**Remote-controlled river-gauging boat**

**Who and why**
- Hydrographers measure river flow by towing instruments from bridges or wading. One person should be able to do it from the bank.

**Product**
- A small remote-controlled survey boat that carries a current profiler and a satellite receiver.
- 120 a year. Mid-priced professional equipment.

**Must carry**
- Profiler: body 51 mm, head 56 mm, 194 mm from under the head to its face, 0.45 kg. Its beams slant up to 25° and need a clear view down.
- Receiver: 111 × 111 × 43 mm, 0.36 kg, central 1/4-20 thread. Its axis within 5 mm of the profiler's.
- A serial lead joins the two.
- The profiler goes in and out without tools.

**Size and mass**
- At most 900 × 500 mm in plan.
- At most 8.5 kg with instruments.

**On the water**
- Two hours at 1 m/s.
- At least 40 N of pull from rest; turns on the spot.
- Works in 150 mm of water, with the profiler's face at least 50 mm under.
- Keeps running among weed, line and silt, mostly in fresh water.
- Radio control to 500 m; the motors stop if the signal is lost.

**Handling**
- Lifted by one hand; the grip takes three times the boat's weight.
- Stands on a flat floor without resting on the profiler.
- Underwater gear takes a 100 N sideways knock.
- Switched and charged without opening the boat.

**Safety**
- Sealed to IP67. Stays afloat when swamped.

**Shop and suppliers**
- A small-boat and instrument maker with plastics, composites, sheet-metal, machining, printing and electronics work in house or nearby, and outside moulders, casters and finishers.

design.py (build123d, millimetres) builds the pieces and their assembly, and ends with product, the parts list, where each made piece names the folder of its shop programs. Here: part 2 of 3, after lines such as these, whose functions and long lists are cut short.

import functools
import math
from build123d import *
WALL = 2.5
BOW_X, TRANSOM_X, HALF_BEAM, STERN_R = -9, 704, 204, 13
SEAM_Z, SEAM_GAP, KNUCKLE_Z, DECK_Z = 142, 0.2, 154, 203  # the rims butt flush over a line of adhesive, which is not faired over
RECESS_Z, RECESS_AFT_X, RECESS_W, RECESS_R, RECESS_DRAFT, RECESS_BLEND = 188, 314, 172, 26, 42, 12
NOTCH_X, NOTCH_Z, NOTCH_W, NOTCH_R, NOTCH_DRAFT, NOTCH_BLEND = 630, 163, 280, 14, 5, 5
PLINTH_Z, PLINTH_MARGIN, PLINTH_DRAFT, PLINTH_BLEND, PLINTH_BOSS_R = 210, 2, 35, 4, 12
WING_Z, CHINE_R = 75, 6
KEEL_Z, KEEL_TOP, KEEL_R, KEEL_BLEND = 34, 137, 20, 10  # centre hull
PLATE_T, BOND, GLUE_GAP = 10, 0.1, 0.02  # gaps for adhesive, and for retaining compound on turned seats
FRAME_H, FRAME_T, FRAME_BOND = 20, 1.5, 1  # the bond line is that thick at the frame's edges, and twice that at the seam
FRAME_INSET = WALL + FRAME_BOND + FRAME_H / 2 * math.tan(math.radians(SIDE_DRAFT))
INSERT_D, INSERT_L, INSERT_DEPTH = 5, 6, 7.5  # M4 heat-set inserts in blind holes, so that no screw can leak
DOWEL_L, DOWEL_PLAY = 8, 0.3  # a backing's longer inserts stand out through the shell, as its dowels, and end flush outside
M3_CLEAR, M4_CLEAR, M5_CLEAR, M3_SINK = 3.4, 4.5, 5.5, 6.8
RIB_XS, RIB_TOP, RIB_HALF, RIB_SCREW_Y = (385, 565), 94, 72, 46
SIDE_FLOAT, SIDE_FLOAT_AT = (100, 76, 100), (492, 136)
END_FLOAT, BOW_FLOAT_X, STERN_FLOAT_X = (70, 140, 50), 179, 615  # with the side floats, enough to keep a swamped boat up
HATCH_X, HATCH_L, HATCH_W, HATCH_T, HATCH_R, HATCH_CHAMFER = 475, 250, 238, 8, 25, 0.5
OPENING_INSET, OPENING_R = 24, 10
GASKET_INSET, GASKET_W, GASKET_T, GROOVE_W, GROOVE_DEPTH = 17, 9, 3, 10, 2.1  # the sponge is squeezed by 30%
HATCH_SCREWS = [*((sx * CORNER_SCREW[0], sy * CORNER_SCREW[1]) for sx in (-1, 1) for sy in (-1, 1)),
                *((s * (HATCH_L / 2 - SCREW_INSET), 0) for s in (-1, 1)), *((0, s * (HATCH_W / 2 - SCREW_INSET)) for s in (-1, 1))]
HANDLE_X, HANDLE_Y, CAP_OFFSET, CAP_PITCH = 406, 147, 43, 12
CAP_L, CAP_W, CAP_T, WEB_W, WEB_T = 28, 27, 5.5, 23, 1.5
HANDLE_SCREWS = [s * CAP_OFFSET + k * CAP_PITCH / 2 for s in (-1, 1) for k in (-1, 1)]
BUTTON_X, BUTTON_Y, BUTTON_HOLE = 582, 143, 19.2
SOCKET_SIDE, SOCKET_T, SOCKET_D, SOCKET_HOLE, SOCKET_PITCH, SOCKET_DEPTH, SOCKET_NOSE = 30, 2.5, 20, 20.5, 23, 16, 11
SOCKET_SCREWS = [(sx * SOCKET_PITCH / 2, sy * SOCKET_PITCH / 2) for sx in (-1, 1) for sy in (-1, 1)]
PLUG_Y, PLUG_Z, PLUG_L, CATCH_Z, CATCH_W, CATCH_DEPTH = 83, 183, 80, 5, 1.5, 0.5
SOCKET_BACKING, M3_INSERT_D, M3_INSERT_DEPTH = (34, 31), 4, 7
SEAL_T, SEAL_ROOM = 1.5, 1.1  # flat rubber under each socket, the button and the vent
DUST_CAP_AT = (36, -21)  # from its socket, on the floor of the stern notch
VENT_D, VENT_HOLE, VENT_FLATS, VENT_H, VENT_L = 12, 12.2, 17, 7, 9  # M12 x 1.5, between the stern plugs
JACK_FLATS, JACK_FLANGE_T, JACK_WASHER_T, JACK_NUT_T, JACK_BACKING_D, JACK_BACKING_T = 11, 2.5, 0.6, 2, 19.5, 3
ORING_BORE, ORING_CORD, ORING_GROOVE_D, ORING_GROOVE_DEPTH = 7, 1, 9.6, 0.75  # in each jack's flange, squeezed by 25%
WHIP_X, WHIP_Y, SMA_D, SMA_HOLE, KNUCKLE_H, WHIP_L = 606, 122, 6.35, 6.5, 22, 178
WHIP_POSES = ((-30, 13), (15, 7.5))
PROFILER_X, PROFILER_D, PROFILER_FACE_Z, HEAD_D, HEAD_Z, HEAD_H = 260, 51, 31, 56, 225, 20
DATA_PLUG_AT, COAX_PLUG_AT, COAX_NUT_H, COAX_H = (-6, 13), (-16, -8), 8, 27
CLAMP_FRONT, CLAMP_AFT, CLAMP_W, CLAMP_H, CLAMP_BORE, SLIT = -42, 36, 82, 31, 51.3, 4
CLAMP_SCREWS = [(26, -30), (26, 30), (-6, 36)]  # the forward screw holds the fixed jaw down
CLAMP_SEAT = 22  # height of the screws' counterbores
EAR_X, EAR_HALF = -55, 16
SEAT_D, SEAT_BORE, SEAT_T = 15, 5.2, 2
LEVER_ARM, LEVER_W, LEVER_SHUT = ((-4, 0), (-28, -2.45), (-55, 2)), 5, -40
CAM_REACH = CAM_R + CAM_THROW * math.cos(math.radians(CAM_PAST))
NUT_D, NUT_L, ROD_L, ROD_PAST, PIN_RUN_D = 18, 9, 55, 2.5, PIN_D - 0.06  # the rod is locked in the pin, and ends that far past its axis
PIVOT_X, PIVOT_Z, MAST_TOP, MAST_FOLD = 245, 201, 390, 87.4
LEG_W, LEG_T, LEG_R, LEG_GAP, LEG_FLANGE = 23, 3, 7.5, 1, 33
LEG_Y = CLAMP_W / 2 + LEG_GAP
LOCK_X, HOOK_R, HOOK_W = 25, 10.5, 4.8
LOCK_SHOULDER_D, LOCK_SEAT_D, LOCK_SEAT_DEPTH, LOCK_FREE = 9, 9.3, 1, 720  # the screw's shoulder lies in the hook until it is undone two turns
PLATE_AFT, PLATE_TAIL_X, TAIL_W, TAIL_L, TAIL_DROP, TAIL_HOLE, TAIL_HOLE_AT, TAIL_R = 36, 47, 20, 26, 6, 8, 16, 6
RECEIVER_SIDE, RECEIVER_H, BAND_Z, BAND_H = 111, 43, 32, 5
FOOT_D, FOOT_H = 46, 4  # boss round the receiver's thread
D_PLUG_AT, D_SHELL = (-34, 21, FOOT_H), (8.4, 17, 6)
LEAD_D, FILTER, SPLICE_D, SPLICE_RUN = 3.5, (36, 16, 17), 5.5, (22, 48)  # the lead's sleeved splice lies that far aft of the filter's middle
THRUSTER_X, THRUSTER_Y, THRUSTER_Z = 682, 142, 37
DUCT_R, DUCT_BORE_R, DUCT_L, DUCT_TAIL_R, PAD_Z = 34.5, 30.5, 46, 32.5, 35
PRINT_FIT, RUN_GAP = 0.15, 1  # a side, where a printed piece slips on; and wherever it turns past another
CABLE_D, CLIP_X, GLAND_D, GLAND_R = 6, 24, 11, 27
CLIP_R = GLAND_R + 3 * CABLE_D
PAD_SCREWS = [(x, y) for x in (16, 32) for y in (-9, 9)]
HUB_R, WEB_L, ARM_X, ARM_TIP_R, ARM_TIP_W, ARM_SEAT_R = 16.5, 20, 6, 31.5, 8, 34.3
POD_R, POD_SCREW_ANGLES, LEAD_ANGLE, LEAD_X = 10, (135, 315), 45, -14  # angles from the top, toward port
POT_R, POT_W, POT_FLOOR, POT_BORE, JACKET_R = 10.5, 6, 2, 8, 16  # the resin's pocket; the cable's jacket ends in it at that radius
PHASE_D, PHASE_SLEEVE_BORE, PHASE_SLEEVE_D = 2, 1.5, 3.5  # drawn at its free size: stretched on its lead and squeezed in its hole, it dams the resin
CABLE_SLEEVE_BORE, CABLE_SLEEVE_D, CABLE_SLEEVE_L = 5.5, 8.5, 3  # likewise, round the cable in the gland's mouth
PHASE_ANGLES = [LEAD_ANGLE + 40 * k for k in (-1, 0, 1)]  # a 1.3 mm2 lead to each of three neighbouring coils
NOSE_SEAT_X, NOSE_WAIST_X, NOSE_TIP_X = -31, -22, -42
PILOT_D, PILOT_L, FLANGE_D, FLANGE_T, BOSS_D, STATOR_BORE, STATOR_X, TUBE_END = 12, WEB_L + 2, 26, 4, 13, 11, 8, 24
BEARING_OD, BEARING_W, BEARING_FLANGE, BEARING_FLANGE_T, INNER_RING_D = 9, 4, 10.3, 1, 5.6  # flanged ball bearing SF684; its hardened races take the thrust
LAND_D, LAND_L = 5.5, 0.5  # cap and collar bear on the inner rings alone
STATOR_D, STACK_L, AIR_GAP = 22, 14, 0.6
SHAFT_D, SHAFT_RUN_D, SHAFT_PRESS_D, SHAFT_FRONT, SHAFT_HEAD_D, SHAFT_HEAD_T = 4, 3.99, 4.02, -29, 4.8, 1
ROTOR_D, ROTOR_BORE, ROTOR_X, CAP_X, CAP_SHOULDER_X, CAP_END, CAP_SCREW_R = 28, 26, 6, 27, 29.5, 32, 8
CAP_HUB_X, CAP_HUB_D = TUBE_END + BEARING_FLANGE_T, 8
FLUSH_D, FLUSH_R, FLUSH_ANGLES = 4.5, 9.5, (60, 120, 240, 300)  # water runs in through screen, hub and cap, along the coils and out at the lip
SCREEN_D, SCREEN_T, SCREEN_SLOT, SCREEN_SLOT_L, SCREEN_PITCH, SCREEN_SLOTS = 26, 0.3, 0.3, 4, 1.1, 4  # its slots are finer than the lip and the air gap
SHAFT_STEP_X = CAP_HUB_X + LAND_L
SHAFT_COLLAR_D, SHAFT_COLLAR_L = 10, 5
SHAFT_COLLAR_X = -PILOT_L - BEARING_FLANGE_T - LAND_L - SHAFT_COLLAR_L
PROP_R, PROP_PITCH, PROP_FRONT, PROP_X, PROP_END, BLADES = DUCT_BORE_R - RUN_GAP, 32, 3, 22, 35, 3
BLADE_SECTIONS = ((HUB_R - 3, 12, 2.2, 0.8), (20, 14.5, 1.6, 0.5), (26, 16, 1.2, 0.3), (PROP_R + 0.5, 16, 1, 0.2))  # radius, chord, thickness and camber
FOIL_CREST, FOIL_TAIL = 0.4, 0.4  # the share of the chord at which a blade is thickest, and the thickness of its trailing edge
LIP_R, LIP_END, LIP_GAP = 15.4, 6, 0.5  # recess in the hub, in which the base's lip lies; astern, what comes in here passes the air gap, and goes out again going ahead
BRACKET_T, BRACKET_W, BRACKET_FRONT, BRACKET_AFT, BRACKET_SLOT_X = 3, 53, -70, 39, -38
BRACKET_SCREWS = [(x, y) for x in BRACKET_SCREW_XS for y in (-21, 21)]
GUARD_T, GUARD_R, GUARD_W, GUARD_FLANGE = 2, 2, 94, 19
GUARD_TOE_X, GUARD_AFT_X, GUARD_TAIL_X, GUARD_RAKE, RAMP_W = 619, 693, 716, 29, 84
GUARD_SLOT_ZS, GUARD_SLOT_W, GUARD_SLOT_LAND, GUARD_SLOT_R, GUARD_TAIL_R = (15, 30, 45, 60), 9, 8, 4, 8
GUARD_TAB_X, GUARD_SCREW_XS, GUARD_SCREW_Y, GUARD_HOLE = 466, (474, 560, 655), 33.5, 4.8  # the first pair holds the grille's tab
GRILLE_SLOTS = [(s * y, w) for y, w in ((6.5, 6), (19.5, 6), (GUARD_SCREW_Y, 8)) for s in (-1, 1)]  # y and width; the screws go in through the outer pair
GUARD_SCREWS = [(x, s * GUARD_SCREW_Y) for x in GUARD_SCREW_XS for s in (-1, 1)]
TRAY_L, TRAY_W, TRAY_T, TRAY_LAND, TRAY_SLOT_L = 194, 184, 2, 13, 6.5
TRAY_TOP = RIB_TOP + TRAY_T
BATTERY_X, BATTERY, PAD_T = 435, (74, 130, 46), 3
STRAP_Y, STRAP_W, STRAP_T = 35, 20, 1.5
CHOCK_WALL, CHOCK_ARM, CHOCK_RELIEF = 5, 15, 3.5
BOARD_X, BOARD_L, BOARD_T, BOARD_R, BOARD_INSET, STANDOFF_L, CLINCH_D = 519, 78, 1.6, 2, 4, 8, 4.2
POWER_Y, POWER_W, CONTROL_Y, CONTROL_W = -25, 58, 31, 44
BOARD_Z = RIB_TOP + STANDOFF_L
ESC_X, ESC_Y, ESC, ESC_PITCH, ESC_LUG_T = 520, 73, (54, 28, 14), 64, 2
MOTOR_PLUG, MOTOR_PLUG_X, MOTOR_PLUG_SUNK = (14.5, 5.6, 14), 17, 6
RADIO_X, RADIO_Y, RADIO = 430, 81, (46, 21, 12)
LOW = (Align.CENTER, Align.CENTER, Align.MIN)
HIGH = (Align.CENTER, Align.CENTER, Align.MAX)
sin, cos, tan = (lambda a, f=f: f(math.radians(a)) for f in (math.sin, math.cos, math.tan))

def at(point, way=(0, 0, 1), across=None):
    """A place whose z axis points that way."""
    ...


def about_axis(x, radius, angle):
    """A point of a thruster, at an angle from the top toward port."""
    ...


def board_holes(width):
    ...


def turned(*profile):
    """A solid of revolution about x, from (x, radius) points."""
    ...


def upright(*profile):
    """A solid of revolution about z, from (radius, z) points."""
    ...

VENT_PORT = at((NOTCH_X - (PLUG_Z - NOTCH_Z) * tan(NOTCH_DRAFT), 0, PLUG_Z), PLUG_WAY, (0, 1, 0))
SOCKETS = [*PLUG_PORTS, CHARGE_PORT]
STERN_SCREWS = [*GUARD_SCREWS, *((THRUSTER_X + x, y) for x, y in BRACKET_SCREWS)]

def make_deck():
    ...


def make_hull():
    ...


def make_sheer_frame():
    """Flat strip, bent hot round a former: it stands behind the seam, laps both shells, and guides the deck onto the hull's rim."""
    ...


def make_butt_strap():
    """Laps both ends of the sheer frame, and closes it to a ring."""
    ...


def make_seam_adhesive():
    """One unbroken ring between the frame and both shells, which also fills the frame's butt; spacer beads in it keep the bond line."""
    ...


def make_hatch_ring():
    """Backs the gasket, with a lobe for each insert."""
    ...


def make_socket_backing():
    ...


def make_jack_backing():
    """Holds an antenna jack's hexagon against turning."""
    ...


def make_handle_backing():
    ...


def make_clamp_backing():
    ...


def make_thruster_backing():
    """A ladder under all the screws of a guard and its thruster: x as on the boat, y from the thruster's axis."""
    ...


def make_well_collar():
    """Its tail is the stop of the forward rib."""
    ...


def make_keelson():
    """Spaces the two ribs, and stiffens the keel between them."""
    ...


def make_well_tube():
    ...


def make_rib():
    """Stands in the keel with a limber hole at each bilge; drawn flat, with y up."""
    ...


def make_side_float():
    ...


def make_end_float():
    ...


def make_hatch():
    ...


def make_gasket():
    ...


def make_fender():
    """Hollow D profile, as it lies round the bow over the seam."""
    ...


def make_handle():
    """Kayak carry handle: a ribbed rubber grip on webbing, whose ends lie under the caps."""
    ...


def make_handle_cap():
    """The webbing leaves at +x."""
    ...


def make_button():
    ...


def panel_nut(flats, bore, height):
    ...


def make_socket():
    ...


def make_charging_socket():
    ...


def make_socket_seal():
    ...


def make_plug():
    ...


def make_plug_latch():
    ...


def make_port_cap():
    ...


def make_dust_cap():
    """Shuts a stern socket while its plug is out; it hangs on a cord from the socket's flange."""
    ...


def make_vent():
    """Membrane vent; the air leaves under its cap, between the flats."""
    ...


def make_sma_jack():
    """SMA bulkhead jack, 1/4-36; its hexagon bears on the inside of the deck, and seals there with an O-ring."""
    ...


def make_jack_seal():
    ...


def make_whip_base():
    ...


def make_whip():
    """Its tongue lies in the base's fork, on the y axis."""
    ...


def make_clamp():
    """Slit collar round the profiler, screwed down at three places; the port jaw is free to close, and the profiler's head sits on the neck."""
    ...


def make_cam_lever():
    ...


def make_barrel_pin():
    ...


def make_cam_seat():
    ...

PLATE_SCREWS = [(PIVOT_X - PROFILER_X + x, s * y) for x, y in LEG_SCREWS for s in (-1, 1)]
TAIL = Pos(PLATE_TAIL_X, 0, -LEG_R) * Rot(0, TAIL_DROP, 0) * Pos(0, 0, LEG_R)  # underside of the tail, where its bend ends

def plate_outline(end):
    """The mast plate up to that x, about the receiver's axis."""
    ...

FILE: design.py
def make_mast_plate():
    """Carries the receiver over the profiler's axis, and the profiler's whip on a tail that tilts it clear."""
    with BuildPart() as plate:
        extrude(plate_outline(PLATE_TAIL_X), amount=LEG_T)
        with BuildSketch(Plane.YZ.offset(PLATE_TAIL_X)):
            Rectangle(TAIL_W, LEG_T, align=(Align.CENTER, Align.MIN))
        revolve(axis=Axis((PLATE_TAIL_X, 0, -LEG_R), (0, 1, 0)), revolution_arc=TAIL_DROP)
        with BuildSketch(Plane(TAIL)) as tail:
            Rectangle(TAIL_L, TAIL_W, align=(Align.MIN, Align.CENTER))
            fillet(tail.vertices().group_by(Axis.X)[-1], TAIL_R)
            with Locations((TAIL_HOLE_AT, 0)):
                Circle(TAIL_HOLE / 2 + BOND, mode=Mode.SUBTRACT)
        extrude(amount=LEG_T)
        with Locations(*[(x, y, LEG_T) for x, y in PLATE_SCREWS]):
            CounterSinkHole(M3_CLEAR / 2, M3_SINK / 2, counter_sink_angle=90)
    return plate.part


def receiver_line(z, inset):
    """A square with bowed sides and cut corners."""
    half, corner, cut = RECEIVER_SIDE / 2 - inset, RECEIVER_SIDE / 2 - inset - 5, 11
    with BuildSketch(Plane.XY.offset(z)) as line:
        with BuildLine():
            for k in range(4):
                side = [Vector(x, y).rotate(Axis.Z, 90 * k) for x, y in ((corner, cut - corner), (half, 0), (corner, corner - cut), (corner - cut, corner))]
                ThreePointArc(*side[:3])
                Line(*side[2:])
        make_face()
    return line.sketch


def make_receiver_case():
    with BuildPart() as case:
        loft([receiver_line(z, inset) for z, inset in ((FOOT_H, 6), (FOOT_H + 3, 3.5), (BAND_Z, 1))], ruled=True)
        Cylinder(FOOT_D / 2, FOOT_H, align=LOW)
        with Locations((0, 0, BAND_Z - 13)), PolarLocations(RECEIVER_SIDE / 2 - 3, 4), Locations((0, -20), (0, 20)):
            Box(3, 3, 18, rotation=(0, 6, 0), mode=Mode.SUBTRACT)  # flutes
        Cylinder(SMA_D / 2, 9, align=LOW, mode=Mode.SUBTRACT)  # 1/4-20
        with Locations(D_PLUG_AT):
            Box(*D_SHELL, align=LOW, mode=Mode.SUBTRACT)  # DE-9 socket
    return case.part


def make_receiver_seal():
    with BuildPart() as seal:
        extrude(receiver_line(BAND_Z, 0), amount=BAND_H)
    return seal.part


def make_receiver_lid():
    with BuildPart() as lid:
        top = RECEIVER_H
        loft([receiver_line(z, inset) for z, inset in ((BAND_Z + BAND_H, 0.6), (top - 3.4, 2.4), (top - 2, 6), (top - 0.9, 13), (top, 28))], ruled=True)
    return lid.part


def make_d_plug():
    """DE-9 plug with a moulded hood and a ribbed strain relief, hanging from z = 0."""
    with BuildPart() as plug:
        Box(D_SHELL[0] + 0.04, *D_SHELL[1:], align=LOW)  # its dimpled shell grips the socket
        for z, thick, wide in ((0, 14, 33), (-17, 14, 33), (-33, 11, 14)):
            with BuildSketch(Plane.XY.offset(z)):
                RectangleRounded(thick, wide, 3)
        loft(ruled=True)
        with Locations(*[(s * 7, 0, -5 - 4 * k) for s in (-1, 1) for k in range(3)]):
            Box(1.4, 24, 1.6, mode=Mode.SUBTRACT)
        Cylinder(3.4, 52, align=HIGH)
        for k in range(5):
            with Locations((0, 0, -35 - 3.5 * k)):
                Cylinder(5.4 - 0.3 * k, 2, align=HIGH)
    return plug.part


def make_lead_filter():
    """Snap-on case in two halves, with a raised panel and two latch windows on each side."""
    length, width, height = FILTER
    with BuildPart() as box:
        Box(*FILTER)
        fillet(box.edges(), 2.5)
        Box(length, 0.6, height, mode=Mode.SUBTRACT)  # seam
        with BuildSketch(Plane.XZ):
            RectangleRounded(length - 1, height - 1, 2)
        extrude(amount=0.3, both=True)
        Box(length - 6, width + 1.6, height - 5.5)
        with Locations(*[(k * length / 4, s * (width / 2 + 0.8), 0) for k in (-1, 1) for s in (-1, 1)]):
            Box(4, 1.6, 4, mode=Mode.SUBTRACT)
        Cylinder(LEAD_D / 2, length, rotation=(0, 90, 0), mode=Mode.SUBTRACT)
    return box.part


def make_lead_sleeve():
    with BuildPart() as sleeve:
        Cylinder(2.8, 24)
        Cylinder(LEAD_D / 2, 24, mode=Mode.SUBTRACT)
    return sleeve.part


def make_mast_whip():
    """Its shoulder stands on z = 0; the M8 stem and the lead's boot hang below."""
    return upright((0, -55), (2.6, -55), (2.8, -29), (3.4, -28), (3.4, -16), (TAIL_HOLE / 2, -15), (TAIL_HOLE / 2, 0), (5.5, 0), (5.5, 4), (4.8, 5), (4.8, 34), (6, 38), (6.3, 108), (5, 110), (3.5, 110), (3.5, 109.4), (0, 109.4))


# ================================================================ Thrusters
def make_duct():
    """Nozzle, with the tail cone and a finger guard on four vanes, a pad for the bracket and a cable clip on either side."""
    with BuildPart() as clip:
        with BuildSketch(Plane.YZ.offset(CLIP_X)), Locations((0, CLIP_R)):
            Circle(CABLE_D / 2 + 2)
            Rectangle(CABLE_D, CLIP_R - DUCT_R + 1, align=(Align.CENTER, Align.MAX))
            Circle(CABLE_D / 2, mode=Mode.SUBTRACT)
            Rectangle(0.8 * CABLE_D, CABLE_D, align=(Align.CENTER, Align.MIN), mode=Mode.SUBTRACT)
        extrude(amount=3, both=True)
    with BuildPart() as vane:
        with BuildSketch(Plane.XY.offset(HUB_R - 4)), Locations((DUCT_L - 4.5, 0)):
            SlotOverall(6.6, 2.2)
        extrude(amount=DUCT_BORE_R - HUB_R + 4.6)
    with BuildPart() as foot:
        with BuildSketch(Plane.XY.offset(PAD_Z)), Locations(((PAD_SCREWS[0][0] + PAD_SCREWS[-1][0]) / 2, 0)):
            RectangleRounded(26, 27, 5)
        extrude(amount=-HUB_R)
        Cylinder(DUCT_BORE_R + 1, 2 * DUCT_L, rotation=(0, 90, 0), mode=Mode.SUBTRACT)
    with BuildPart() as duct:
        with BuildSketch():
            with BuildLine():
                ThreePointArc((4, DUCT_BORE_R), (1.3, DUCT_BORE_R + 0.7), (0, DUCT_R - 1.8))
                ThreePointArc((0, DUCT_R - 1.8), (0.6, DUCT_R - 0.5), (2, DUCT_R))
                Line((2, DUCT_R), (DUCT_L / 2, DUCT_R))
                TangentArc((DUCT_L / 2, DUCT_R), (DUCT_L, DUCT_TAIL_R), tangent=(1, 0))
                Polyline((DUCT_L, DUCT_TAIL_R), (DUCT_L, DUCT_BORE_R), (4, DUCT_BORE_R))
            make_face()
            with BuildLine():
                Polyline((PROP_END + 19, 0), (PROP_END + 3, 0), (PROP_END + 3, HUB_R - 4), (PROP_END + RUN_GAP, HUB_R - 2), (PROP_END + RUN_GAP, HUB_R))
                Spline((PROP_END + RUN_GAP, HUB_R), (PROP_END + 12, HUB_R - 4.5), (PROP_END + 19, 0), tangents=((1, 0), (0.1, -1)))
            make_face()
            with Locations((DUCT_L - 4.5, (HUB_R + DUCT_BORE_R) / 2)):
                SlotOverall(5.6, 1.6)
        revolve(axis=Axis.X)
        add([vane.part.rotate(Axis.X, 45 + 90 * k) for k in range(4)])
        add([clip.part.rotate(Axis.X, s * LEAD_ANGLE) for s in (-1, 1)])
        add(foot.part)
        with Locations(*[(x, y, PAD_Z) for x, y in PAD_SCREWS]):
            Hole(M3_INSERT_D / 2, 4.4)  # M3 inserts
        for k in range(4):
            with Locations(Rot(90 * k, 0, 0)):
                with Locations((0, 0, ARM_TIP_R + PRINT_FIT)):
                    Box(2 * (ARM_X + 5) + 0.4, ARM_TIP_W + 0.4, 4, align=HIGH, mode=Mode.SUBTRACT)  # pocket of an arm
                with Locations((ARM_X, 0, ARM_SEAT_R)):
                    CounterSinkHole(M3_CLEAR / 2, M3_SINK / 2, 4, 90)
                    Cylinder(M3_SINK / 2, 1, align=LOW, mode=Mode.SUBTRACT)
    return duct.part


LEAD_IN = at(about_axis(LEAD_X, 0, LEAD_ANGLE), about_axis(0, 1, LEAD_ANGLE))  # the cable's way out from the thruster's axis


def resin_room():
    """A pocket over the three phase holes, open ahead, and the bore by which the cable comes into it."""
    with BuildPart() as room:
        with BuildSketch(Plane.YZ.offset(-WEB_L)):
            SlotArc(Edge.make_three_point_arc(*[about_axis(0, POT_R, a)[1:] for a in PHASE_ANGLES]), POT_W)
        extrude(amount=WEB_L - POT_FLOOR, dir=(1, 0, 0))
        with Locations(LEAD_IN * Pos(0, 0, POT_R)):
            Cylinder(POT_BORE / 2, GLAND_R - CABLE_SLEEVE_L - POT_R, align=LOW)
    return room.part


def make_motor_base():
    """Hub on four swept arms, in which the cable is potted; its lip runs in the propeller's hub and keeps out line and coarse sand."""
    with BuildPart() as arm:
        for z, x, thick in ((HUB_R - 1.5, -3.5, 4), (ARM_TIP_R - 2, ARM_X, 4.6)):
            with BuildSketch(Plane.XY.offset(z)), Locations((x, 0)):
                Ellipse(4.5, thick / 2)
        loft()
        with Locations((ARM_X, 0, ARM_TIP_R)):
            Box(10, ARM_TIP_W, 2.5, align=HIGH)
            Cylinder(3.8, 8, align=HIGH)
            Hole(M3_INSERT_D / 2, 6)  # M3 insert
    with BuildPart() as base:
        pilot, bore, lip, step = PILOT_D / 2 + PRINT_FIT, FLANGE_D / 2 + 0.25, LIP_R - LIP_GAP, PROP_FRONT - RUN_GAP
        add(turned((-WEB_L, pilot), (-0.4, pilot), (0, pilot + 0.4), (0, bore), (LIP_END - RUN_GAP, bore), (LIP_END - RUN_GAP, lip), (step, lip), (step, HUB_R), (-WEB_L, HUB_R)))
        add([arm.part.rotate(Axis.X, 90 * k) for k in range(4)])
        with Locations(LEAD_IN * Pos(0, 0, GLAND_R)):
            Cylinder(GLAND_D / 2, GLAND_R - POT_R, align=HIGH)
            CounterSinkHole(POT_BORE / 2, POT_BORE / 2 + 0.4, CABLE_SLEEVE_L, 90)  # seat of the cable's sleeve
        add(resin_room(), mode=Mode.SUBTRACT)
        with Locations(*[at(about_axis(0, POD_R, a), (1, 0, 0)) for a in (*POD_SCREW_ANGLES, *PHASE_ANGLES)]):
            Hole(M3_CLEAR / 2, WEB_L)
    return base.part


def make_potting():
    """Seals the three splices and the cable's end, and grips its jacket."""
    with BuildPart() as resin:
        add(resin_room())
        with Locations(LEAD_IN * Pos(0, 0, JACKET_R)):
            Cylinder(CABLE_D / 2, GLAND_R, align=LOW, mode=Mode.SUBTRACT)
    return resin.part


def make_nose_cone():
    """Comes off with two screws, and uncovers the shaft's collar."""
    with BuildPart() as cone:
        with BuildSketch():
            with BuildLine():
                floor, pilot = SHAFT_FRONT - RUN_GAP, PILOT_D / 2 + PRINT_FIT
                EllipticalCenterArc((NOSE_WAIST_X, 0), NOSE_WAIST_X - NOSE_TIP_X, HUB_R, start_angle=90, arc_size=90)
                Polyline((NOSE_TIP_X, 0), (floor, 0), (floor, pilot), (-WEB_L - 0.4, pilot), (-WEB_L, pilot + 0.4), (-WEB_L, HUB_R), (NOSE_WAIST_X, HUB_R))
            make_face()
        revolve(axis=Axis.X)
        with Locations(*[at(about_axis(NOSE_SEAT_X, POD_R, a), (-1, 0, 0)) for a in POD_SCREW_ANGLES]):
            Hole(M3_CLEAR / 2, -NOSE_SEAT_X)
            Cylinder(3, -NOSE_TIP_X, align=LOW, mode=Mode.SUBTRACT)
    return cone.part


def make_bearing_tube():
    with BuildPart() as tube:
        bore, seat = BEARING_OD / 2, STATOR_BORE / 2 - GLUE_GAP
        add(turned((-PILOT_L, bore), (TUBE_END, bore), (TUBE_END, seat - 0.3), (TUBE_END - 0.3, seat), (STATOR_X, seat), (STATOR_X, BOSS_D / 2), (FLANGE_T, BOSS_D / 2),
                   (FLANGE_T, FLANGE_D / 2), (0, FLANGE_D / 2), (0, PILOT_D / 2), (0.5 - PILOT_L, PILOT_D / 2), (-PILOT_L, PILOT_D / 2 - 0.5)))
        with Locations(*[at(about_axis(FLANGE_T, POD_R, a), (1, 0, 0)) for a in POD_SCREW_ANGLES]):
            Hole(1.5, FLANGE_T)  # M3
        with Locations(*[at(about_axis(FLANGE_T, POD_R, a), (1, 0, 0)) for a in PHASE_ANGLES]):
            Hole(M3_CLEAR / 2, FLANGE_T)
    return tube.part


def make_bearing_outer_ring():
    """With its two seals; the flange bears on z = 0."""
    r, lip, top, foot = BEARING_OD / 2, INNER_RING_D / 2 + 0.1, BEARING_FLANGE_T, BEARING_FLANGE_T - BEARING_W
    return upright((lip, foot + 0.3), (r - 0.6, foot + 0.3), (r - 0.6, foot), (r - 0.3, foot), (r, foot + 0.3), (r, 0), (BEARING_FLANGE / 2, 0), (BEARING_FLANGE / 2, top),
                   (r - 0.6, top), (r - 0.6, top - 0.3), (lip, top - 0.3))


def make_bearing_inner_ring():
    return sleeve(SHAFT_D, INNER_RING_D, BEARING_FLANGE_T - BEARING_W, BEARING_FLANGE_T)


def make_stator():
    """Nine coated teeth with their coils."""
    with BuildPart() as stator:
        with BuildSketch(Plane.YZ.offset(STATOR_X)):
            Circle(STATOR_D / 2)
            with PolarLocations(STATOR_D / 2 - 1.5, 9, 35):
                Rectangle(5, 1.2, mode=Mode.SUBTRACT)
            Circle(STATOR_BORE / 2, mode=Mode.SUBTRACT)
        extrude(amount=STACK_L)
        with BuildSketch(Plane.YZ.offset(STATOR_X - 3)), PolarLocations(STATOR_D / 2 - 2.2, 9, 15):
            RectangleRounded(3.6, 3.8, 1)
        extrude(amount=STACK_L + 6)
    return stator.part


def make_magnet_ring():
    """Steel ring lined with twelve coated magnets."""
    with BuildPart() as ring:
        with BuildSketch(Plane.YZ.offset(STATOR_X)):
            Circle(ROTOR_BORE / 2)
            Circle(STATOR_D / 2 + AIR_GAP, mode=Mode.SUBTRACT)
            with PolarLocations(ROTOR_BORE / 2, 12):
                Rectangle(5, 1.2, mode=Mode.SUBTRACT)
        extrude(amount=STACK_L)
        add(turned((ROTOR_X, ROTOR_BORE / 2), (CAP_SHOULDER_X, ROTOR_BORE / 2), (CAP_SHOULDER_X, ROTOR_D / 2), (ROTOR_X, ROTOR_D / 2)))
    return ring.part


def make_rotor_cap():
    with BuildPart() as cap:
        spigot = ROTOR_BORE / 2 - GLUE_GAP
        add(turned((CAP_HUB_X, SHAFT_D / 2), (CAP_END, SHAFT_D / 2), (CAP_END, ROTOR_D / 2 - 0.4), (CAP_END - 0.4, ROTOR_D / 2), (CAP_SHOULDER_X, ROTOR_D / 2),
                   (CAP_SHOULDER_X, spigot), (CAP_X + 0.4, spigot), (CAP_X, spigot - 0.4), (CAP_X, CAP_HUB_D / 2), (SHAFT_STEP_X, CAP_HUB_D / 2),
                   (SHAFT_STEP_X, LAND_D / 2), (CAP_HUB_X, LAND_D / 2)))
        with Locations(*[at((CAP_END, 0, s * CAP_SCREW_R), (1, 0, 0)) for s in (-1, 1)]):
            Hole(1.5, CAP_END - CAP_X)  # M3
        with Locations(*[at(about_axis(CAP_END, FLUSH_R, a), (1, 0, 0)) for a in FLUSH_ANGLES]):
            Hole(FLUSH_D / 2, CAP_END - CAP_X)
    return cap.part


def make_shaft():
    """The press seat centres the rotor; the head takes its pull astern."""
    run, press, head, end = SHAFT_RUN_D / 2, SHAFT_PRESS_D / 2, SHAFT_HEAD_D / 2, CAP_END + SHAFT_HEAD_T
    return turned((SHAFT_FRONT, 0), (end, 0), (end, head - 0.2), (end - 0.2, head), (CAP_END, head), (CAP_END, press), (SHAFT_STEP_X, press), (SHAFT_STEP_X, run),
                  (SHAFT_FRONT + 0.3, run), (SHAFT_FRONT, run - 0.3))


def make_shaft_collar():
    with BuildPart() as collar:
        r = SHAFT_COLLAR_D / 2
        add(turned((0, SHAFT_D / 2), (SHAFT_COLLAR_L + LAND_L, SHAFT_D / 2), (SHAFT_COLLAR_L + LAND_L, LAND_D / 2), (SHAFT_COLLAR_L, LAND_D / 2),
                   (SHAFT_COLLAR_L, r - 0.3), (SHAFT_COLLAR_L - 0.3, r), (0.3, r), (0, r - 0.3)))
        with Locations((SHAFT_COLLAR_L / 2, 0, 0)):
            Cylinder(1.5, r, align=LOW, mode=Mode.SUBTRACT)  # M3
    return collar.part


def foil(radius, chord, thick, camber):
    """A cambered foil with an elliptic nose and a thin tail, its back toward the bow; it is laid on the helix, and projected from the axis onto the plane at that radius."""
    angle = math.degrees(math.atan(PROP_PITCH / (2 * math.pi * radius)))
    nose = [(FOIL_CREST * (1 - cos(a)), thick * sin(a)) for a in range(0, 91, 15)]
    tail = [(FOIL_CREST + (1 - FOIL_CREST) * k / 4, thick - (thick - FOIL_TAIL) * (k / 4) ** 2) for k in range(1, 5)]
    points = []
    for share, across in [*((u, -t) for u, t in (nose + tail)[:0:-1]), *nose, *tail]:
        along, back = (share - 0.5) * chord, 4 * camber * share * (1 - share) + across / 2
        points.append((PROP_X + along * sin(angle) - back * cos(angle), radius * math.tan((along * cos(angle) + back * sin(angle)) / radius)))
    with BuildSketch() as section:
        with BuildLine():
            add(Edge.make_spline([Vector(p) for p in points], parameters=list(range(len(points)))))
            Line(points[-1], points[0])
        make_face()
    return section.sketch


def make_starboard_propeller():
    """Three foil blades of constant pitch on a hub that slips over the rotor."""
    with BuildPart() as blade:
        loft([Pos(0, 0, row[0]) * foil(*row) for row in BLADE_SECTIONS])
        Cylinder(PROP_R, 4 * PROP_END, rotation=(0, 90, 0), mode=Mode.INTERSECT)
    with BuildPart() as propeller:
        add(turned((PROP_FRONT, 0), (PROP_END, 0), (PROP_END, HUB_R), (PROP_FRONT, HUB_R)))
        add([blade.part.rotate(Axis.X, 360 / BLADES * k) for k in range(BLADES)])
        bore, recess, floor = ROTOR_D / 2 + PRINT_FIT, SHAFT_HEAD_D / 2 + 0.5, CAP_END + SHAFT_HEAD_T + 0.4
        add(turned((0, 0), (floor, 0), (floor, recess), (CAP_END, recess), (CAP_END, bore), (LIP_END + 0.4, bore), (LIP_END, bore + 0.4), (LIP_END, LIP_R), (0, LIP_R)), mode=Mode.SUBTRACT)
        with Locations(*[at((PROP_END, 0, s * CAP_SCREW_R), (1, 0, 0)) for s in (-1, 1)]):
            Hole(M3_CLEAR / 2, PROP_END - CAP_END)
        with Locations(*[at(about_axis(PROP_END, FLUSH_R, a), (1, 0, 0)) for a in FLUSH_ANGLES]):
            Hole(FLUSH_D / 2, PROP_END - CAP_END)
    return propeller.part


def make_port_propeller():
    with BuildPart() as propeller:
        add(mirror(make_starboard_propeller(), Plane.XZ, mode=Mode.PRIVATE))
    return propeller.part


def make_flush_screen():
    """Lies on the hub's back under the propeller's screws, with a row of slots over each flush hole; as it spins, it throws off the sand that it stops."""
    with BuildPart() as screen:
        with BuildSketch():
            Circle(SCREEN_D / 2)
            with PolarLocations(CAP_SCREW_R, 2):
                Circle(M3_CLEAR / 2, mode=Mode.SUBTRACT)
            with Locations(*[Rot(0, 0, a) * Pos(FLUSH_R, 0) for a in FLUSH_ANGLES]), GridLocations(0, SCREEN_PITCH, 1, SCREEN_SLOTS):
                SlotOverall(SCREEN_SLOT_L, SCREEN_SLOT, mode=Mode.SUBTRACT)
        extrude(amount=SCREEN_T)
    return screen.part


def make_bracket():
    half = [(BRACKET_FRONT, BRACKET_W / 2), (0, BRACKET_W / 2), (BRACKET_AFT, 15)]
    with BuildPart() as bracket:
        with BuildSketch() as outline:
            Polygon(*((x, -y) for x, y in half), *half[::-1], align=None)
            fillet(outline.vertices(), 5)
            with Locations(*BRACKET_SCREWS):
                Circle(M4_CLEAR / 2, mode=Mode.SUBTRACT)
            with Locations((BRACKET_SLOT_X, 0)):
                SlotOverall(44, 22, mode=Mode.SUBTRACT)
            with Locations((ARM_X, 0)):
                Circle(4, mode=Mode.SUBTRACT)  # way to the top arm's screw
        extrude(amount=BRACKET_T)
        with Locations(*[(x, y, BRACKET_T) for x, y in PAD_SCREWS]):
            CounterSinkHole(M3_CLEAR / 2, M3_SINK / 2, counter_sink_angle=90)
    return bracket.part


GUARD_BEND = GUARD_R + GUARD_T
GUARD_NOSE_X = GUARD_TOE_X - (WING_Z - 2 * GUARD_BEND) / tan(GUARD_RAKE)
RAMP_X = GUARD_TOE_X - 2
RAMP_L = (WING_Z - GUARD_T - (GUARD_BEND + GUARD_R) * (1 - cos(GUARD_RAKE))) / sin(GUARD_RAKE)
RAMP = Pos(RAMP_X, 0, GUARD_BEND) * Rot(0, GUARD_RAKE, 0) * Pos(0, 0, -GUARD_BEND)  # underside of the raked front, where its bend ends
BROW_X = RAMP_X - RAMP_L * cos(GUARD_RAKE) - (GUARD_BEND + GUARD_R) * sin(GUARD_RAKE)  # where the tab's bend ends
GUARD_NOTCH, GUARD_NOTCH_R = (GUARD_TOE_X, RAMP_W / 2), 0.8  # the corner between the grille and a side
RAMP_SLOTS, FLOOR_SLOTS = (-RAMP_L + 20, -12), (GUARD_TOE_X + 8, GUARD_AFT_X - 14)


def guard_slots():
    """From x, to x and height of each slot in a side."""
    return [(GUARD_TOE_X - (z - GUARD_BEND) / tan(GUARD_RAKE) + 2 * GUARD_SLOT_LAND, GUARD_AFT_X - GUARD_SLOT_LAND, z) for z in GUARD_SLOT_ZS]


def grille(x0, x1):
    """The row of slots between those two x."""
    with BuildSketch() as slots:
        for y, width in GRILLE_SLOTS:
            with Locations(((x0 + x1) / 2, y)):
                SlotOverall(x1 - x0, width)
    return slots.sketch

def make_guard():
    """Folded cage: floor, two slotted sides with flanges under the wing, and a raked grille that sheds weed and ends in a tab, flat on the wing."""
    with BuildPart() as guard:
        with BuildSketch(Plane.YZ.offset(GUARD_NOSE_X)), Locations((0, WING_Z / 2)):
            RectangleRounded(GUARD_W, WING_Z, GUARD_BEND)
            RectangleRounded(GUARD_W - 2 * GUARD_T, WING_Z - 2 * GUARD_T, GUARD_R, mode=Mode.SUBTRACT)
            Rectangle(GUARD_W - 2 * GUARD_FLANGE, WING_Z, align=(Align.CENTER, Align.MIN), mode=Mode.SUBTRACT)
        extrude(amount=GUARD_AFT_X - GUARD_NOSE_X)
        with BuildSketch(Plane.XZ):
            Polygon((GUARD_NOSE_X, WING_Z - GUARD_BEND), (GUARD_NOSE_X, -1), (GUARD_TOE_X, -1), (GUARD_TOE_X, GUARD_BEND), align=None)
            for x0, x1, z in guard_slots():
                with Locations(((x0 + x1) / 2, z)):
                    RectangleRounded(x1 - x0, GUARD_SLOT_W, GUARD_SLOT_R)
        extrude(amount=GUARD_W, both=True, mode=Mode.SUBTRACT)
        with BuildSketch() as floor, Locations((RAMP_X, 0)):
            Rectangle(GUARD_TAIL_X - RAMP_X, RAMP_W, align=(Align.MIN, Align.CENTER))
            fillet(floor.vertices().group_by(Axis.X)[-1], GUARD_TAIL_R)
        extrude(amount=GUARD_T)
        fillet([e for e in guard.edges().filter_by(Axis.Z) if math.dist((e.center().X, abs(e.center().Y)), GUARD_NOTCH) < 0.01], GUARD_NOTCH_R)
        with BuildSketch(Plane.YZ.offset(RAMP_X)):
            Rectangle(RAMP_W, GUARD_T, align=(Align.CENTER, Align.MIN))
        revolve(axis=Axis((RAMP_X, 0, GUARD_BEND), (0, 1, 0)), revolution_arc=GUARD_RAKE)
        with BuildSketch(Plane(RAMP)):
            Rectangle(RAMP_L, RAMP_W, align=(Align.MAX, Align.CENTER))
            add(grille(*RAMP_SLOTS), mode=Mode.SUBTRACT)
        extrude(amount=GUARD_T)
        with BuildSketch(Plane.YZ.offset(BROW_X)), Locations((0, WING_Z)):
            Rectangle(RAMP_W, GUARD_T, align=(Align.CENTER, Align.MAX))
        revolve(axis=Axis((BROW_X, 0, WING_Z - GUARD_BEND), (0, 1, 0)), revolution_arc=GUARD_RAKE)
        with BuildSketch(Plane.XY.offset(WING_Z)) as tab, Locations((GUARD_TAB_X, 0)):
            Rectangle(BROW_X - GUARD_TAB_X, RAMP_W, align=(Align.MIN, Align.CENTER))
            fillet(tab.vertices().group_by(Axis.X)[0], GUARD_TAIL_R)
        extrude(amount=-GUARD_T)
        extrude(grille(*FLOOR_SLOTS), amount=GUARD_T, mode=Mode.SUBTRACT)
        with Locations(*[(x, y, WING_Z) for x, y in GUARD_SCREWS]):
            Hole(GUARD_HOLE / 2, GUARD_T)
    return guard.part


# ================================================================ Tray and electrics
STANDOFFS = [(BOARD_X + x, middle + y) for middle, width in ((POWER_Y, POWER_W), (CONTROL_Y, CONTROL_W)) for x, y in board_holes(width)]
ESC_SCREWS = [(ESC_X + k * ESC_PITCH / 2, s * ESC_Y) for s in (-1, 1) for k in (-1, 1)]
TRAY_SCREWS = [(x, s * RIB_SCREW_Y) for x in RIB_XS for s in (-1, 1)]


def make_tray():
    """Carries all the electrics through the hatch in one go, and spreads the controllers' heat."""
    with BuildPart() as tray:
        with BuildSketch():
            with Locations((HATCH_X, 0)):
                RectangleRounded(TRAY_L, TRAY_W, OPENING_R)
            with Locations(*TRAY_SCREWS[:2]):
                Circle(M4_CLEAR / 2, mode=Mode.SUBTRACT)
            with Locations(*TRAY_SCREWS[2:]):
                SlotOverall(TRAY_SLOT_L, M4_CLEAR, mode=Mode.SUBTRACT)
            with Locations(*STANDOFFS, *ESC_SCREWS):
                Circle(CLINCH_D / 2, mode=Mode.SUBTRACT)
            with Locations(*[(BATTERY_X + k * (BATTERY[0] + STRAP_T) / 2, s * STRAP_Y) for k in (-1, 1) for s in (-1, 1)]):
                SlotOverall(STRAP_W + 5, STRAP_T + 2, rotation=90, mode=Mode.SUBTRACT)
            for x, y, length, width in ((BATTERY_X, 0, *BATTERY[:2]), (BOARD_X, POWER_Y, BOARD_L, POWER_W), (BOARD_X, CONTROL_Y, BOARD_L, CONTROL_W)):
                with Locations((x, y)):
                    RectangleRounded(length - 2 * TRAY_LAND, width - 2 * TRAY_LAND, 6, mode=Mode.SUBTRACT)
        extrude(amount=TRAY_T)
    return tray.part


def make_battery():
    """Twelve 21700 cells in two layers, with the protection board, in shrink wrap."""
    with BuildPart() as pack:
        Box(*BATTERY, align=LOW)
        fillet(pack.edges().filter_by(Axis.X), 10.5)
    return pack.part


def make_battery_pad():
    with BuildPart() as sheet:
        with BuildSketch():
            RectangleRounded(BATTERY[0] - 2, BATTERY[1] - 10, 5)
        extrude(amount=PAD_T)
    return sheet.part


def make_battery_chock():
    """Fences one end of the pack, which lies toward -y; its inside corners are relieved for the router's bit."""
    half = BATTERY[0] / 2 + BOND
    with BuildPart() as chock:
        with BuildSketch():
            with Locations((0, (CHOCK_WALL - CHOCK_ARM) / 2)):
                RectangleRounded(2 * (half + CHOCK_WALL), CHOCK_ARM + CHOCK_WALL, 2)
            Rectangle(2 * half, CHOCK_ARM, align=(Align.CENTER, Align.MAX), mode=Mode.SUBTRACT)
            with Locations(*[(s * (half - CHOCK_RELIEF * cos(48)), -CHOCK_RELIEF * cos(48)) for s in (-1, 1)]):
                Circle(CHOCK_RELIEF, mode=Mode.SUBTRACT)
        extrude(amount=PLATE_T)
    return chock.part


def make_strap():
    high = TRAY_T + PAD_T + BATTERY[2]
    with BuildPart() as strap:
        with BuildSketch(Plane.XZ), Locations((0, high / 2)):
            RectangleRounded(BATTERY[0] + 2 * STRAP_T, high + 2 * STRAP_T, STRAP_T)
            Rectangle(BATTERY[0], high, mode=Mode.SUBTRACT)
        extrude(amount=STRAP_W / 2, both=True)
        with Locations((0, 0, high + STRAP_T)):
            Box(BATTERY[0] / 2, STRAP_W, STRAP_T, align=LOW)  # hook-and-loop overlap
    return strap.part


def board(width):
    with BuildPart() as bare:
        with BuildSketch():
            RectangleRounded(BOARD_L, width, BOARD_R)
            with Locations(*board_holes(width)):
                Circle(1.6, mode=Mode.SUBTRACT)
        extrude(amount=BOARD_T)
    return bare.part


def make_power_board():
    return board(POWER_W)


def make_control_board():
    return board(CONTROL_W)


def motor_plug_outline(grow):
    """Two cut corners key it."""
    with BuildSketch() as outline:
        Rectangle(MOTOR_PLUG[0] + grow, MOTOR_PLUG[1])
        chamfer(outline.vertices().group_by(Axis.X)[-1], 1.5)
    return outline.sketch


def make_motor_plug():
    with BuildPart() as plug:
        extrude(motor_plug_outline(0.04), amount=MOTOR_PLUG[2])
    return plug.part


def make_controller():
    with BuildPart() as esc:
        Box(*ESC, align=LOW)
        fillet(esc.edges().filter_by(Axis.Z), 2)
        with Locations(*[(0, y, ESC[2]) for y in (-10, -5.5, 5.5, 10)]):
            Box(ESC[0], 2, 6, mode=Mode.SUBTRACT)  # fins
        extrude(Pos(MOTOR_PLUG_X, 0, ESC[2]) * motor_plug_outline(0), amount=-MOTOR_PLUG_SUNK, mode=Mode.SUBTRACT)
        with BuildSketch():
            SlotOverall(ESC_PITCH + 10, 10)
            with Locations((-ESC_PITCH / 2, 0), (ESC_PITCH / 2, 0)):
                Circle(M3_CLEAR / 2, mode=Mode.SUBTRACT)
        extrude(amount=ESC_LUG_T)
    return esc.part


def make_radio():
    with BuildPart() as radio:
        Box(*RADIO, align=LOW)
        fillet(radio.edges().filter_by(Axis.Z), 2)
        with Locations((RADIO[0] / 2 - 6, 0, RADIO[2])):
            Box(6, 12, 2, mode=Mode.SUBTRACT)  # keyed socket
    return radio.part


# ================================================================ Standard parts
HEADS = {  # diameter, height and key of each head
    "ISO4762": {3: (5.5, 3, 2.5), 4: (7, 4, 3), SMA_D: (9.5, 6.35, 4.76)},
    "ISO7380": {3: (5.7, 1.65, 2), 4: (7.6, 2.2, 2.5), 5: (9.5, 2.75, 3)},
    "ISO7045": {3: (5.6, 2.4, 3), 4: (8, 3.1, 4.4)},
    "ISO10642": {3: (6.72, 1.86, 2)},
}


@functools.cache
def screw(kind, d, length):
    across, high, key = HEADS[kind][d]
    r, top = across / 2, 0 if kind == "ISO10642" else high
    head = {"ISO4762": [(d / 2, 0), (r, 0), (r, 0.9 * high), (r - 0.1 * high, high)],
            "ISO7380": [(d / 2, 0), (r, 0), (r, 0.15 * high), (0.9 * r, 0.42 * high), (0.7 * r, 0.75 * high), (0.42 * r, high)],
            "ISO7045": [(d / 2, 0), (r, 0), (r, 0.45 * high), (0.85 * r, 0.78 * high), (0.6 * r, high)],
            "ISO10642": [(d / 2, -high), (r, 0)]}[kind]
    with BuildPart() as bolt:
        add(upright((0, -length), (0.38 * d, -length), (d / 2, 0.12 * d - length), *head, (0, top)))
        with BuildSketch(Plane.XY.offset(top)):
            if kind == "ISO7045":
                Rectangle(key, 0.22 * key)
                Rectangle(0.22 * key, key)
            else:
                RegularPolygon(key / 2, 6, major_radius=False)
        extrude(amount=-0.55 * high, mode=Mode.SUBTRACT)
    return bolt.part


def sleeve(bore, outside, z0, z1):
    return upright((bore / 2, z0), (outside / 2, z0), (outside / 2, z1), (bore / 2, z1))


def make_set_screw():
    with BuildPart() as grub:
        add(upright((0, -3), (1.15, -3), (1.5, -2.64), (1.5, 0), (0, 0)))
        with BuildSketch():
            RegularPolygon(0.75, 6, major_radius=False)
        extrude(amount=-1.2, mode=Mode.SUBTRACT)
    return grub.part


def make_thumb_screw():
    with BuildPart() as thumb:
        add(upright((0, -10), (1.5, -10), (2, -9.5), (2, 0), (LOCK_SHOULDER_D / 2 - 0.2, 0), (LOCK_SHOULDER_D / 2, 0.2), (LOCK_SHOULDER_D / 2, 2), (6, 2), (6.5, 2.5), (6.5, 6.5), (6, 7), (0, 7)))
        with Locations((0, 0, 4.5)), PolarLocations(6.5, 24):
            Box(0.6, 0.6, 6, rotation=(0, 0, 45), mode=Mode.SUBTRACT)
    return thumb.part


if __name__ == "__main__":
    SIDES, UP, DOWN, AFT, AHEAD = (-1, 1), (0, 0, 1), (0, 0, -1), (1, 0, 0), (-1, 0, 0)
    UNDER_DECK, WING_FLOOR, BOARD_TOP = DECK_Z - WALL, WING_Z + WALL, BOARD_Z + BOARD_T
    thrusters = [Pos(THRUSTER_X, s * THRUSTER_Y, THRUSTER_Z) for s in SIDES]
    pods = [thrusters[0], thrusters[1] * Rot(-90, 0, 0)]  # each cable leaves up and outboard
    handles = [Pos(HANDLE_X, s * HANDLE_Y, DECK_Z) * Rot(0, 0, 90 + 90 * s) for s in SIDES]
    whips = [Pos(WHIP_X, s * WHIP_Y, DECK_Z) for s in SIDES]
    well, rod_z = Pos(PROFILER_X, 0, RECESS_Z), RECESS_Z + CLAMP_H / 2
    pin = Pos(PROFILER_X + EAR_X, -EAR_HALF - SEAT_T - CAM_REACH, rod_z)
    mast_top = Pos(PROFILER_X, 0, MAST_TOP)
    receiver = mast_top * Pos(0, 0, LEG_T)
    mast_whip = mast_top * TAIL * Pos(TAIL_HOLE_AT, 0, LEG_T)
    head_z, whip_foot = HEAD_Z + HEAD_H - 1, JACK_WASHER_T + JACK_NUT_T
    flanges = [place * Pos(0, 0, SEAL_ROOM) for place in SOCKETS]
    dust_caps = [Pos(NOTCH_X + DUST_CAP_AT[0], s * PLUG_Y + DUST_CAP_AT[1], NOTCH_Z) for s in SIDES]
    bearings = [place * end for place in pods for end in (at((-PILOT_L, 0, 0), AHEAD), at((TUBE_END, 0, 0), AFT))]
    coax = Pos(PROFILER_X, 0, head_z) * Pos(*COAX_PLUG_AT)
    controllers = [Pos(ESC_X, s * ESC_Y, TRAY_TOP) for s in SIDES]

    insert_m3, insert_m4, insert_m5 = sleeve(3, M3_INSERT_D, -4, 0), sleeve(4, INSERT_D, -INSERT_L, 0), sleeve(5, 6, -8, 0)
    long_m3, long_m4 = sleeve(3, M3_INSERT_D, -DOWEL_L, 0), sleeve(4, INSERT_D, -DOWEL_L, 0)
    rib, side_float, handle_backing, thruster_backing = make_rib(), make_side_float(), make_handle_backing(), make_thruster_backing()
    handle, handle_cap, socket, plug, latch = make_handle(), make_handle_cap(), make_socket(), make_plug(), make_plug_latch()
    end_float, socket_backing, socket_seal, motor_plug = make_end_float(), make_socket_backing(), make_socket_seal(), make_motor_plug()
    jack, jack_seal, jack_nut, whip_base, whip = make_sma_jack(), make_jack_seal(), panel_nut(8, SMA_D, JACK_NUT_T), make_whip_base(), make_whip()
    jack_backing, jack_washer, dust_cap = make_jack_backing(), sleeve(SMA_HOLE, 11, 0, JACK_WASHER_T), make_dust_cap()
    duct, base, potting, cone, tube, stator = make_duct(), make_motor_base(), make_potting(), make_nose_cone(), make_bearing_tube(), make_stator()
    outer_ring, inner_ring, screen = make_bearing_outer_ring(), make_bearing_inner_ring(), make_flush_screen()
    ring, cap, shaft, collar, grub, bracket, guard = make_magnet_ring(), make_rotor_cap(), make_shaft(), make_shaft_collar(), make_set_screw(), make_bracket(), make_guard()
    chock, strap, controller, radio, thumb, washer = make_battery_chock(), make_strap(), make_controller(), make_radio(), make_thumb_screw(), sleeve(5.3, 10, 0, 1)
    standoff, grommet = sleeve(3, CLINCH_D, 0, STANDOFF_L), sleeve(PHASE_SLEEVE_BORE, PHASE_SLEEVE_D, -POT_FLOOR, FLANGE_T)
    cable_sleeve = sleeve(CABLE_SLEEVE_BORE, CABLE_SLEEVE_D, GLAND_R - CABLE_SLEEVE_L, GLAND_R)
    clinch_nut = upright((1.5, -0.9), (CLINCH_D / 2, -0.9), (CLINCH_D / 2, 0), (3.15, 0), (3.15, 1.5), (1.5, 1.5))
    rod = upright((0, -ROD_L), (1.9, -ROD_L), (2.5, 0.6 - ROD_L), (2.5, 0), (0, 0))

    assembly = Compound(children=[
        Location() * make_hull(),  # Hull-1
        Location() * make_deck(),  # Deck-1
        Pos(0, 0, SEAM_Z) * make_sheer_frame(),  # Sheer frame-1
        at((TRANSOM_X - FRAME_INSET - FRAME_T, 0, SEAM_Z), AHEAD, (0, 1, 0)) * make_butt_strap(),  # Butt strap-1
        Pos(0, 0, SEAM_Z) * make_seam_adhesive(),  # Seam adhesive-1
        Pos(PROFILER_X, 0, KEEL_Z) * make_well_tube(),  # Well tube-1
        Pos(PROFILER_X, 0, KEEL_Z + WALL) * make_well_collar(),  # Well collar-1
        *[at((x - PLATE_T / 2, 0, 0), AFT, (0, 1, 0)) * rib for x in RIB_XS],  # Rib
        at((RIB_XS[0] + PLATE_T / 2, 0, KEEL_Z + WALL + PLATE_T / 2), AFT, UP) * make_keelson(),  # Keelson-1
        *[Pos(x, y, RIB_TOP) * insert_m4 for x, y in TRAY_SCREWS],  # Rib insert
        *[Pos(0, s * THRUSTER_Y, WING_FLOOR + PLATE_T) * Rot(180, 0, 0) * thruster_backing for s in SIDES],  # Thruster backing
        *[at((x, s * THRUSTER_Y + y, WING_Z), DOWN) * long_m4 for s in SIDES for x, y in STERN_SCREWS],  # Stern insert
        *[Pos(SIDE_FLOAT_AT[0], s * SIDE_FLOAT_AT[1], WING_FLOOR + PLATE_T) * side_float for s in SIDES],  # Side float
        *[place * end_float for place in (Pos(BOW_FLOAT_X, 0, RECESS_Z - WALL - END_FLOAT[2]), *(Pos(STERN_FLOAT_X, s * THRUSTER_Y, WING_FLOOR + PLATE_T) * Rot(0, 0, 90) for s in SIDES))],  # End float
        Pos(HATCH_X, 0, PLINTH_Z - WALL - PLATE_T) * make_hatch_ring(),  # Hatch ring-1
        *[Pos(HATCH_X + x, y, PLINTH_Z) * long_m4 for x, y in HATCH_SCREWS],  # Hatch insert
        *[place * Pos(0, 0, -WALL - PLATE_T) * handle_backing for place in handles],  # Handle backing
        *[place * Pos(x, 0) * long_m4 for place in handles for x in HANDLE_SCREWS],  # Handle insert
        well * Pos(0, 0, -WALL - PLATE_T) * make_clamp_backing(),  # Clamp backing-1
        *[well * Pos(x, y) * long_m4 for x, y in CLAMP_SCREWS],  # Clamp insert
        Location() * make_fender(),  # Fender-1
        Pos(HATCH_X, 0, PLINTH_Z) * make_hatch(),  # Hatch-1
        Pos(HATCH_X, 0, PLINTH_Z + GROOVE_DEPTH - GASKET_T) * make_gasket(),  # Gasket-1
        *[Pos(HATCH_X + x, y, PLINTH_Z + HATCH_T) * screw("ISO7045", 4, 16) for x, y in HATCH_SCREWS],  # Hatch screw
        *[place * handle for place in handles],  # Handle
        *[place * Rot(0, 0, turn) * Pos(CAP_OFFSET, 0) * handle_cap for place in handles for turn in (180, 0)],  # Handle cap
        *[place * Pos(x, 0, CAP_T - 1) * screw("ISO7045", 4, 12) for place in handles for x in HANDLE_SCREWS],  # Handle screw
        Pos(BUTTON_X, -BUTTON_Y, DECK_Z + SEAL_ROOM) * make_button(),  # Power button-1
        Pos(BUTTON_X, -BUTTON_Y, DECK_Z + SEAL_ROOM) * sleeve(19, 22, -SEAL_T, 0),  # Button seal-1
        Pos(BUTTON_X, -BUTTON_Y, UNDER_DECK - 3) * panel_nut(22, 19, 3),  # Button nut-1
        *[place * Pos(0, 0, -WALL - PLATE_T) * socket_backing for place in SOCKETS],  # Socket backing
        *[place * Pos(x, y) * long_m3 for place in SOCKETS for x, y in SOCKET_SCREWS],  # Socket insert
        *[place * socket_seal for place in flanges],  # Socket seal
        *[place * socket for place in flanges[:2]],  # Socket
        flanges[2] * make_charging_socket(),  # Charging socket-1
        *[place * Pos(x, y, SOCKET_T) * screw("ISO7045", 3, 12) for place in flanges for x, y in SOCKET_SCREWS],  # Socket screw
        *[place * plug for place in flanges[:2]],  # Plug
        *[place * latch for place in flanges[:2]],  # Plug latch
        flanges[2] * make_port_cap(),  # Port cap-1
        *[place * dust_cap for place in dust_caps],  # Dust cap
        VENT_PORT * Pos(0, 0, SEAL_ROOM) * make_vent(),  # Vent-1
        VENT_PORT * Pos(0, 0, SEAL_ROOM) * sleeve(VENT_D, VENT_FLATS, -SEAL_T, 0),  # Vent seal-1
        VENT_PORT * Pos(0, 0, -WALL - 4) * panel_nut(VENT_FLATS, VENT_D, 4),  # Vent nut-1
        *[place * Pos(0, 0, -WALL) * jack for place in whips],  # Antenna jack
        *[place * Pos(0, 0, ORING_CORD / 2 - ORING_GROOVE_DEPTH - WALL) * jack_seal for place in whips],  # Jack seal
        *[place * Pos(0, 0, -WALL - JACK_BACKING_T) * jack_backing for place in whips],  # Jack backing
        *[place * jack_washer for place in whips],  # Jack washer
        *[place * Pos(0, 0, JACK_WASHER_T) * jack_nut for place in whips],  # Jack nut
        *[place * Pos(0, 0, whip_foot) * Rot(0, 0, turn) * whip_base for place, (turn, _) in zip(whips, WHIP_POSES)],  # Whip base
        *[place * Pos(0, 0, whip_foot + KNUCKLE_H) * Rot(0, 0, turn) * Rot(0, -lean, 0) * whip for place, (turn, lean) in zip(whips, WHIP_POSES)],  # Whip
        Pos(0, 0, RIB_TOP) * make_tray(),  # Tray-1
        *[Pos(x, y, TRAY_TOP) * screw("ISO7380", 4, 8) for x, y in TRAY_SCREWS],  # Tray screw
        *[Pos(x, y, RIB_TOP) * standoff for x, y in STANDOFFS],  # Standoff
        *[at((x, y, RIB_TOP), DOWN) * clinch_nut for x, y in ESC_SCREWS],  # Clinch nut
        Pos(BOARD_X, POWER_Y, BOARD_Z) * make_power_board(),  # Power board-1
        Pos(BOARD_X, CONTROL_Y, BOARD_Z) * make_control_board(),  # Control board-1
        *[Pos(x, y, BOARD_TOP) * screw("ISO7045", 3, 6) for x, y in STANDOFFS],  # Board screw
        *[place * controller for place in controllers],  # Motor controller
        *[place * Pos(MOTOR_PLUG_X, 0, ESC[2] - MOTOR_PLUG_SUNK) * motor_plug for place in controllers],  # Motor plug
        *[Pos(x, y, TRAY_TOP + ESC_LUG_T) * screw("ISO7380", 3, 6) for x, y in ESC_SCREWS],  # Controller screw
        Pos(RADIO_X, -RADIO_Y, TRAY_TOP) * radio,  # Control receiver-1
        Pos(RADIO_X, RADIO_Y, TRAY_TOP) * radio,  # Data radio-1
        Pos(BATTERY_X, 0, TRAY_TOP) * make_battery_pad(),  # Battery pad-1
        *[Pos(BATTERY_X, 0, TRAY_TOP) * Rot(0, 0, turn) * Pos(0, BATTERY[1] / 2 + BOND) * chock for turn in (180, 0)],  # Battery chock
        Pos(BATTERY_X, 0, TRAY_TOP + PAD_T) * make_battery(),  # Battery-1
        *[Pos(BATTERY_X, s * STRAP_Y, RIB_TOP) * strap for s in SIDES],  # Battery strap
        *[place * duct for place in thrusters],  # Duct
        *[place * Pos(x, y, PAD_Z) * insert_m3 for place in thrusters for x, y in PAD_SCREWS],  # Duct insert
        *[place * base for place in pods],  # Motor base
        *[place * Rot(90 * k, 0, 0) * Pos(ARM_X, 0, ARM_TIP_R) * insert_m3 for place in thrusters for k in range(4)],  # Arm insert
        *[place * Rot(90 * k, 0, 0) * Pos(ARM_X, 0, ARM_SEAT_R) * screw("ISO10642", 3, 8) for place in thrusters for k in range(4)],  # Arm screw
        *[place * potting for place in pods],  # Potting
        *[place * cone for place in pods],  # Nose cone
        *[place * at(about_axis(NOSE_SEAT_X, POD_R, a), AHEAD) * screw("ISO4762", 3, 35) for place in pods for a in POD_SCREW_ANGLES],  # Nose screw
        *[place * tube for place in pods],  # Bearing tube
        *[place * outer_ring for place in bearings],  # Bearing outer ring
        *[place * inner_ring for place in bearings],  # Bearing inner ring
        *[place * at(about_axis(0, POD_R, a), AFT) * grommet for place in pods for a in PHASE_ANGLES],  # Phase sleeve
        *[place * LEAD_IN * cable_sleeve for place in pods],  # Cable sleeve
        *[place * stator for place in pods],  # Stator
        *[place * ring for place in thrusters],  # Magnet ring
        *[place * cap for place in thrusters],  # Rotor cap
        *[place * shaft for place in thrusters],  # Shaft
        *[place * Pos(SHAFT_COLLAR_X, 0, 0) * collar for place in thrusters],  # Shaft collar
        *[place * Pos(SHAFT_COLLAR_X + SHAFT_COLLAR_L / 2, 0, SHAFT_RUN_D / 2 + 3) * grub for place in thrusters],  # Set screw
        thrusters[0] * make_port_propeller(),  # Port propeller-1
        thrusters[1] * make_starboard_propeller(),  # Starboard propeller-1
        *[place * at((PROP_END, 0, 0), AFT, UP) * screen for place in thrusters],  # Flush screen
        *[place * at((PROP_END + SCREEN_T, 0, s * CAP_SCREW_R), AFT) * screw("ISO7380", 3, 8) for place in thrusters for s in SIDES],  # Propeller screw
        *[place * Pos(0, 0, PAD_Z) * bracket for place in thrusters],  # Thruster bracket
        *[place * Pos(x, y, PAD_Z + BRACKET_T) * screw("ISO10642", 3, 6) for place in thrusters for x, y in PAD_SCREWS],  # Pad screw
        *[place * at((x, y, PAD_Z), DOWN) * screw("ISO7380", 4, 12) for place in thrusters for x, y in BRACKET_SCREWS],  # Bracket screw
        *[Pos(0, s * THRUSTER_Y, 0) * guard for s in SIDES],  # Guard
        *[at((x, s * THRUSTER_Y + y, WING_Z - GUARD_T), DOWN) * screw("ISO7380", 4, 10) for s in SIDES for x, y in GUARD_SCREWS],  # Guard screw
        well * make_clamp(),  # Clamp-1
        *[well * Pos(x, y, CLAMP_SEAT) * screw("ISO4762", 4, 30) for x, y in CLAMP_SCREWS],  # Clamp screw
        *[at((PIVOT_X, s * CLAMP_W / 2, PIVOT_Z), (0, s, 0)) * insert_m5 for s in SIDES],  # Pivot insert
        *[at((PIVOT_X + LOCK_X, s * LEG_Y, PIVOT_Z), (0, s, 0)) * insert_m4 for s in SIDES],  # Lock insert
        pin * Rot(0, 0, LEVER_SHUT) * make_cam_lever(),  # Cam lever-1
        pin * make_barrel_pin(),  # Barrel pin-1
        pin * at((0, -ROD_PAST, 0), (0, -1, 0)) * rod,  # Clamp rod-1
        at((PROFILER_X + EAR_X, -EAR_HALF, rod_z), (0, -1, 0)) * make_cam_seat(),  # Cam seat-1
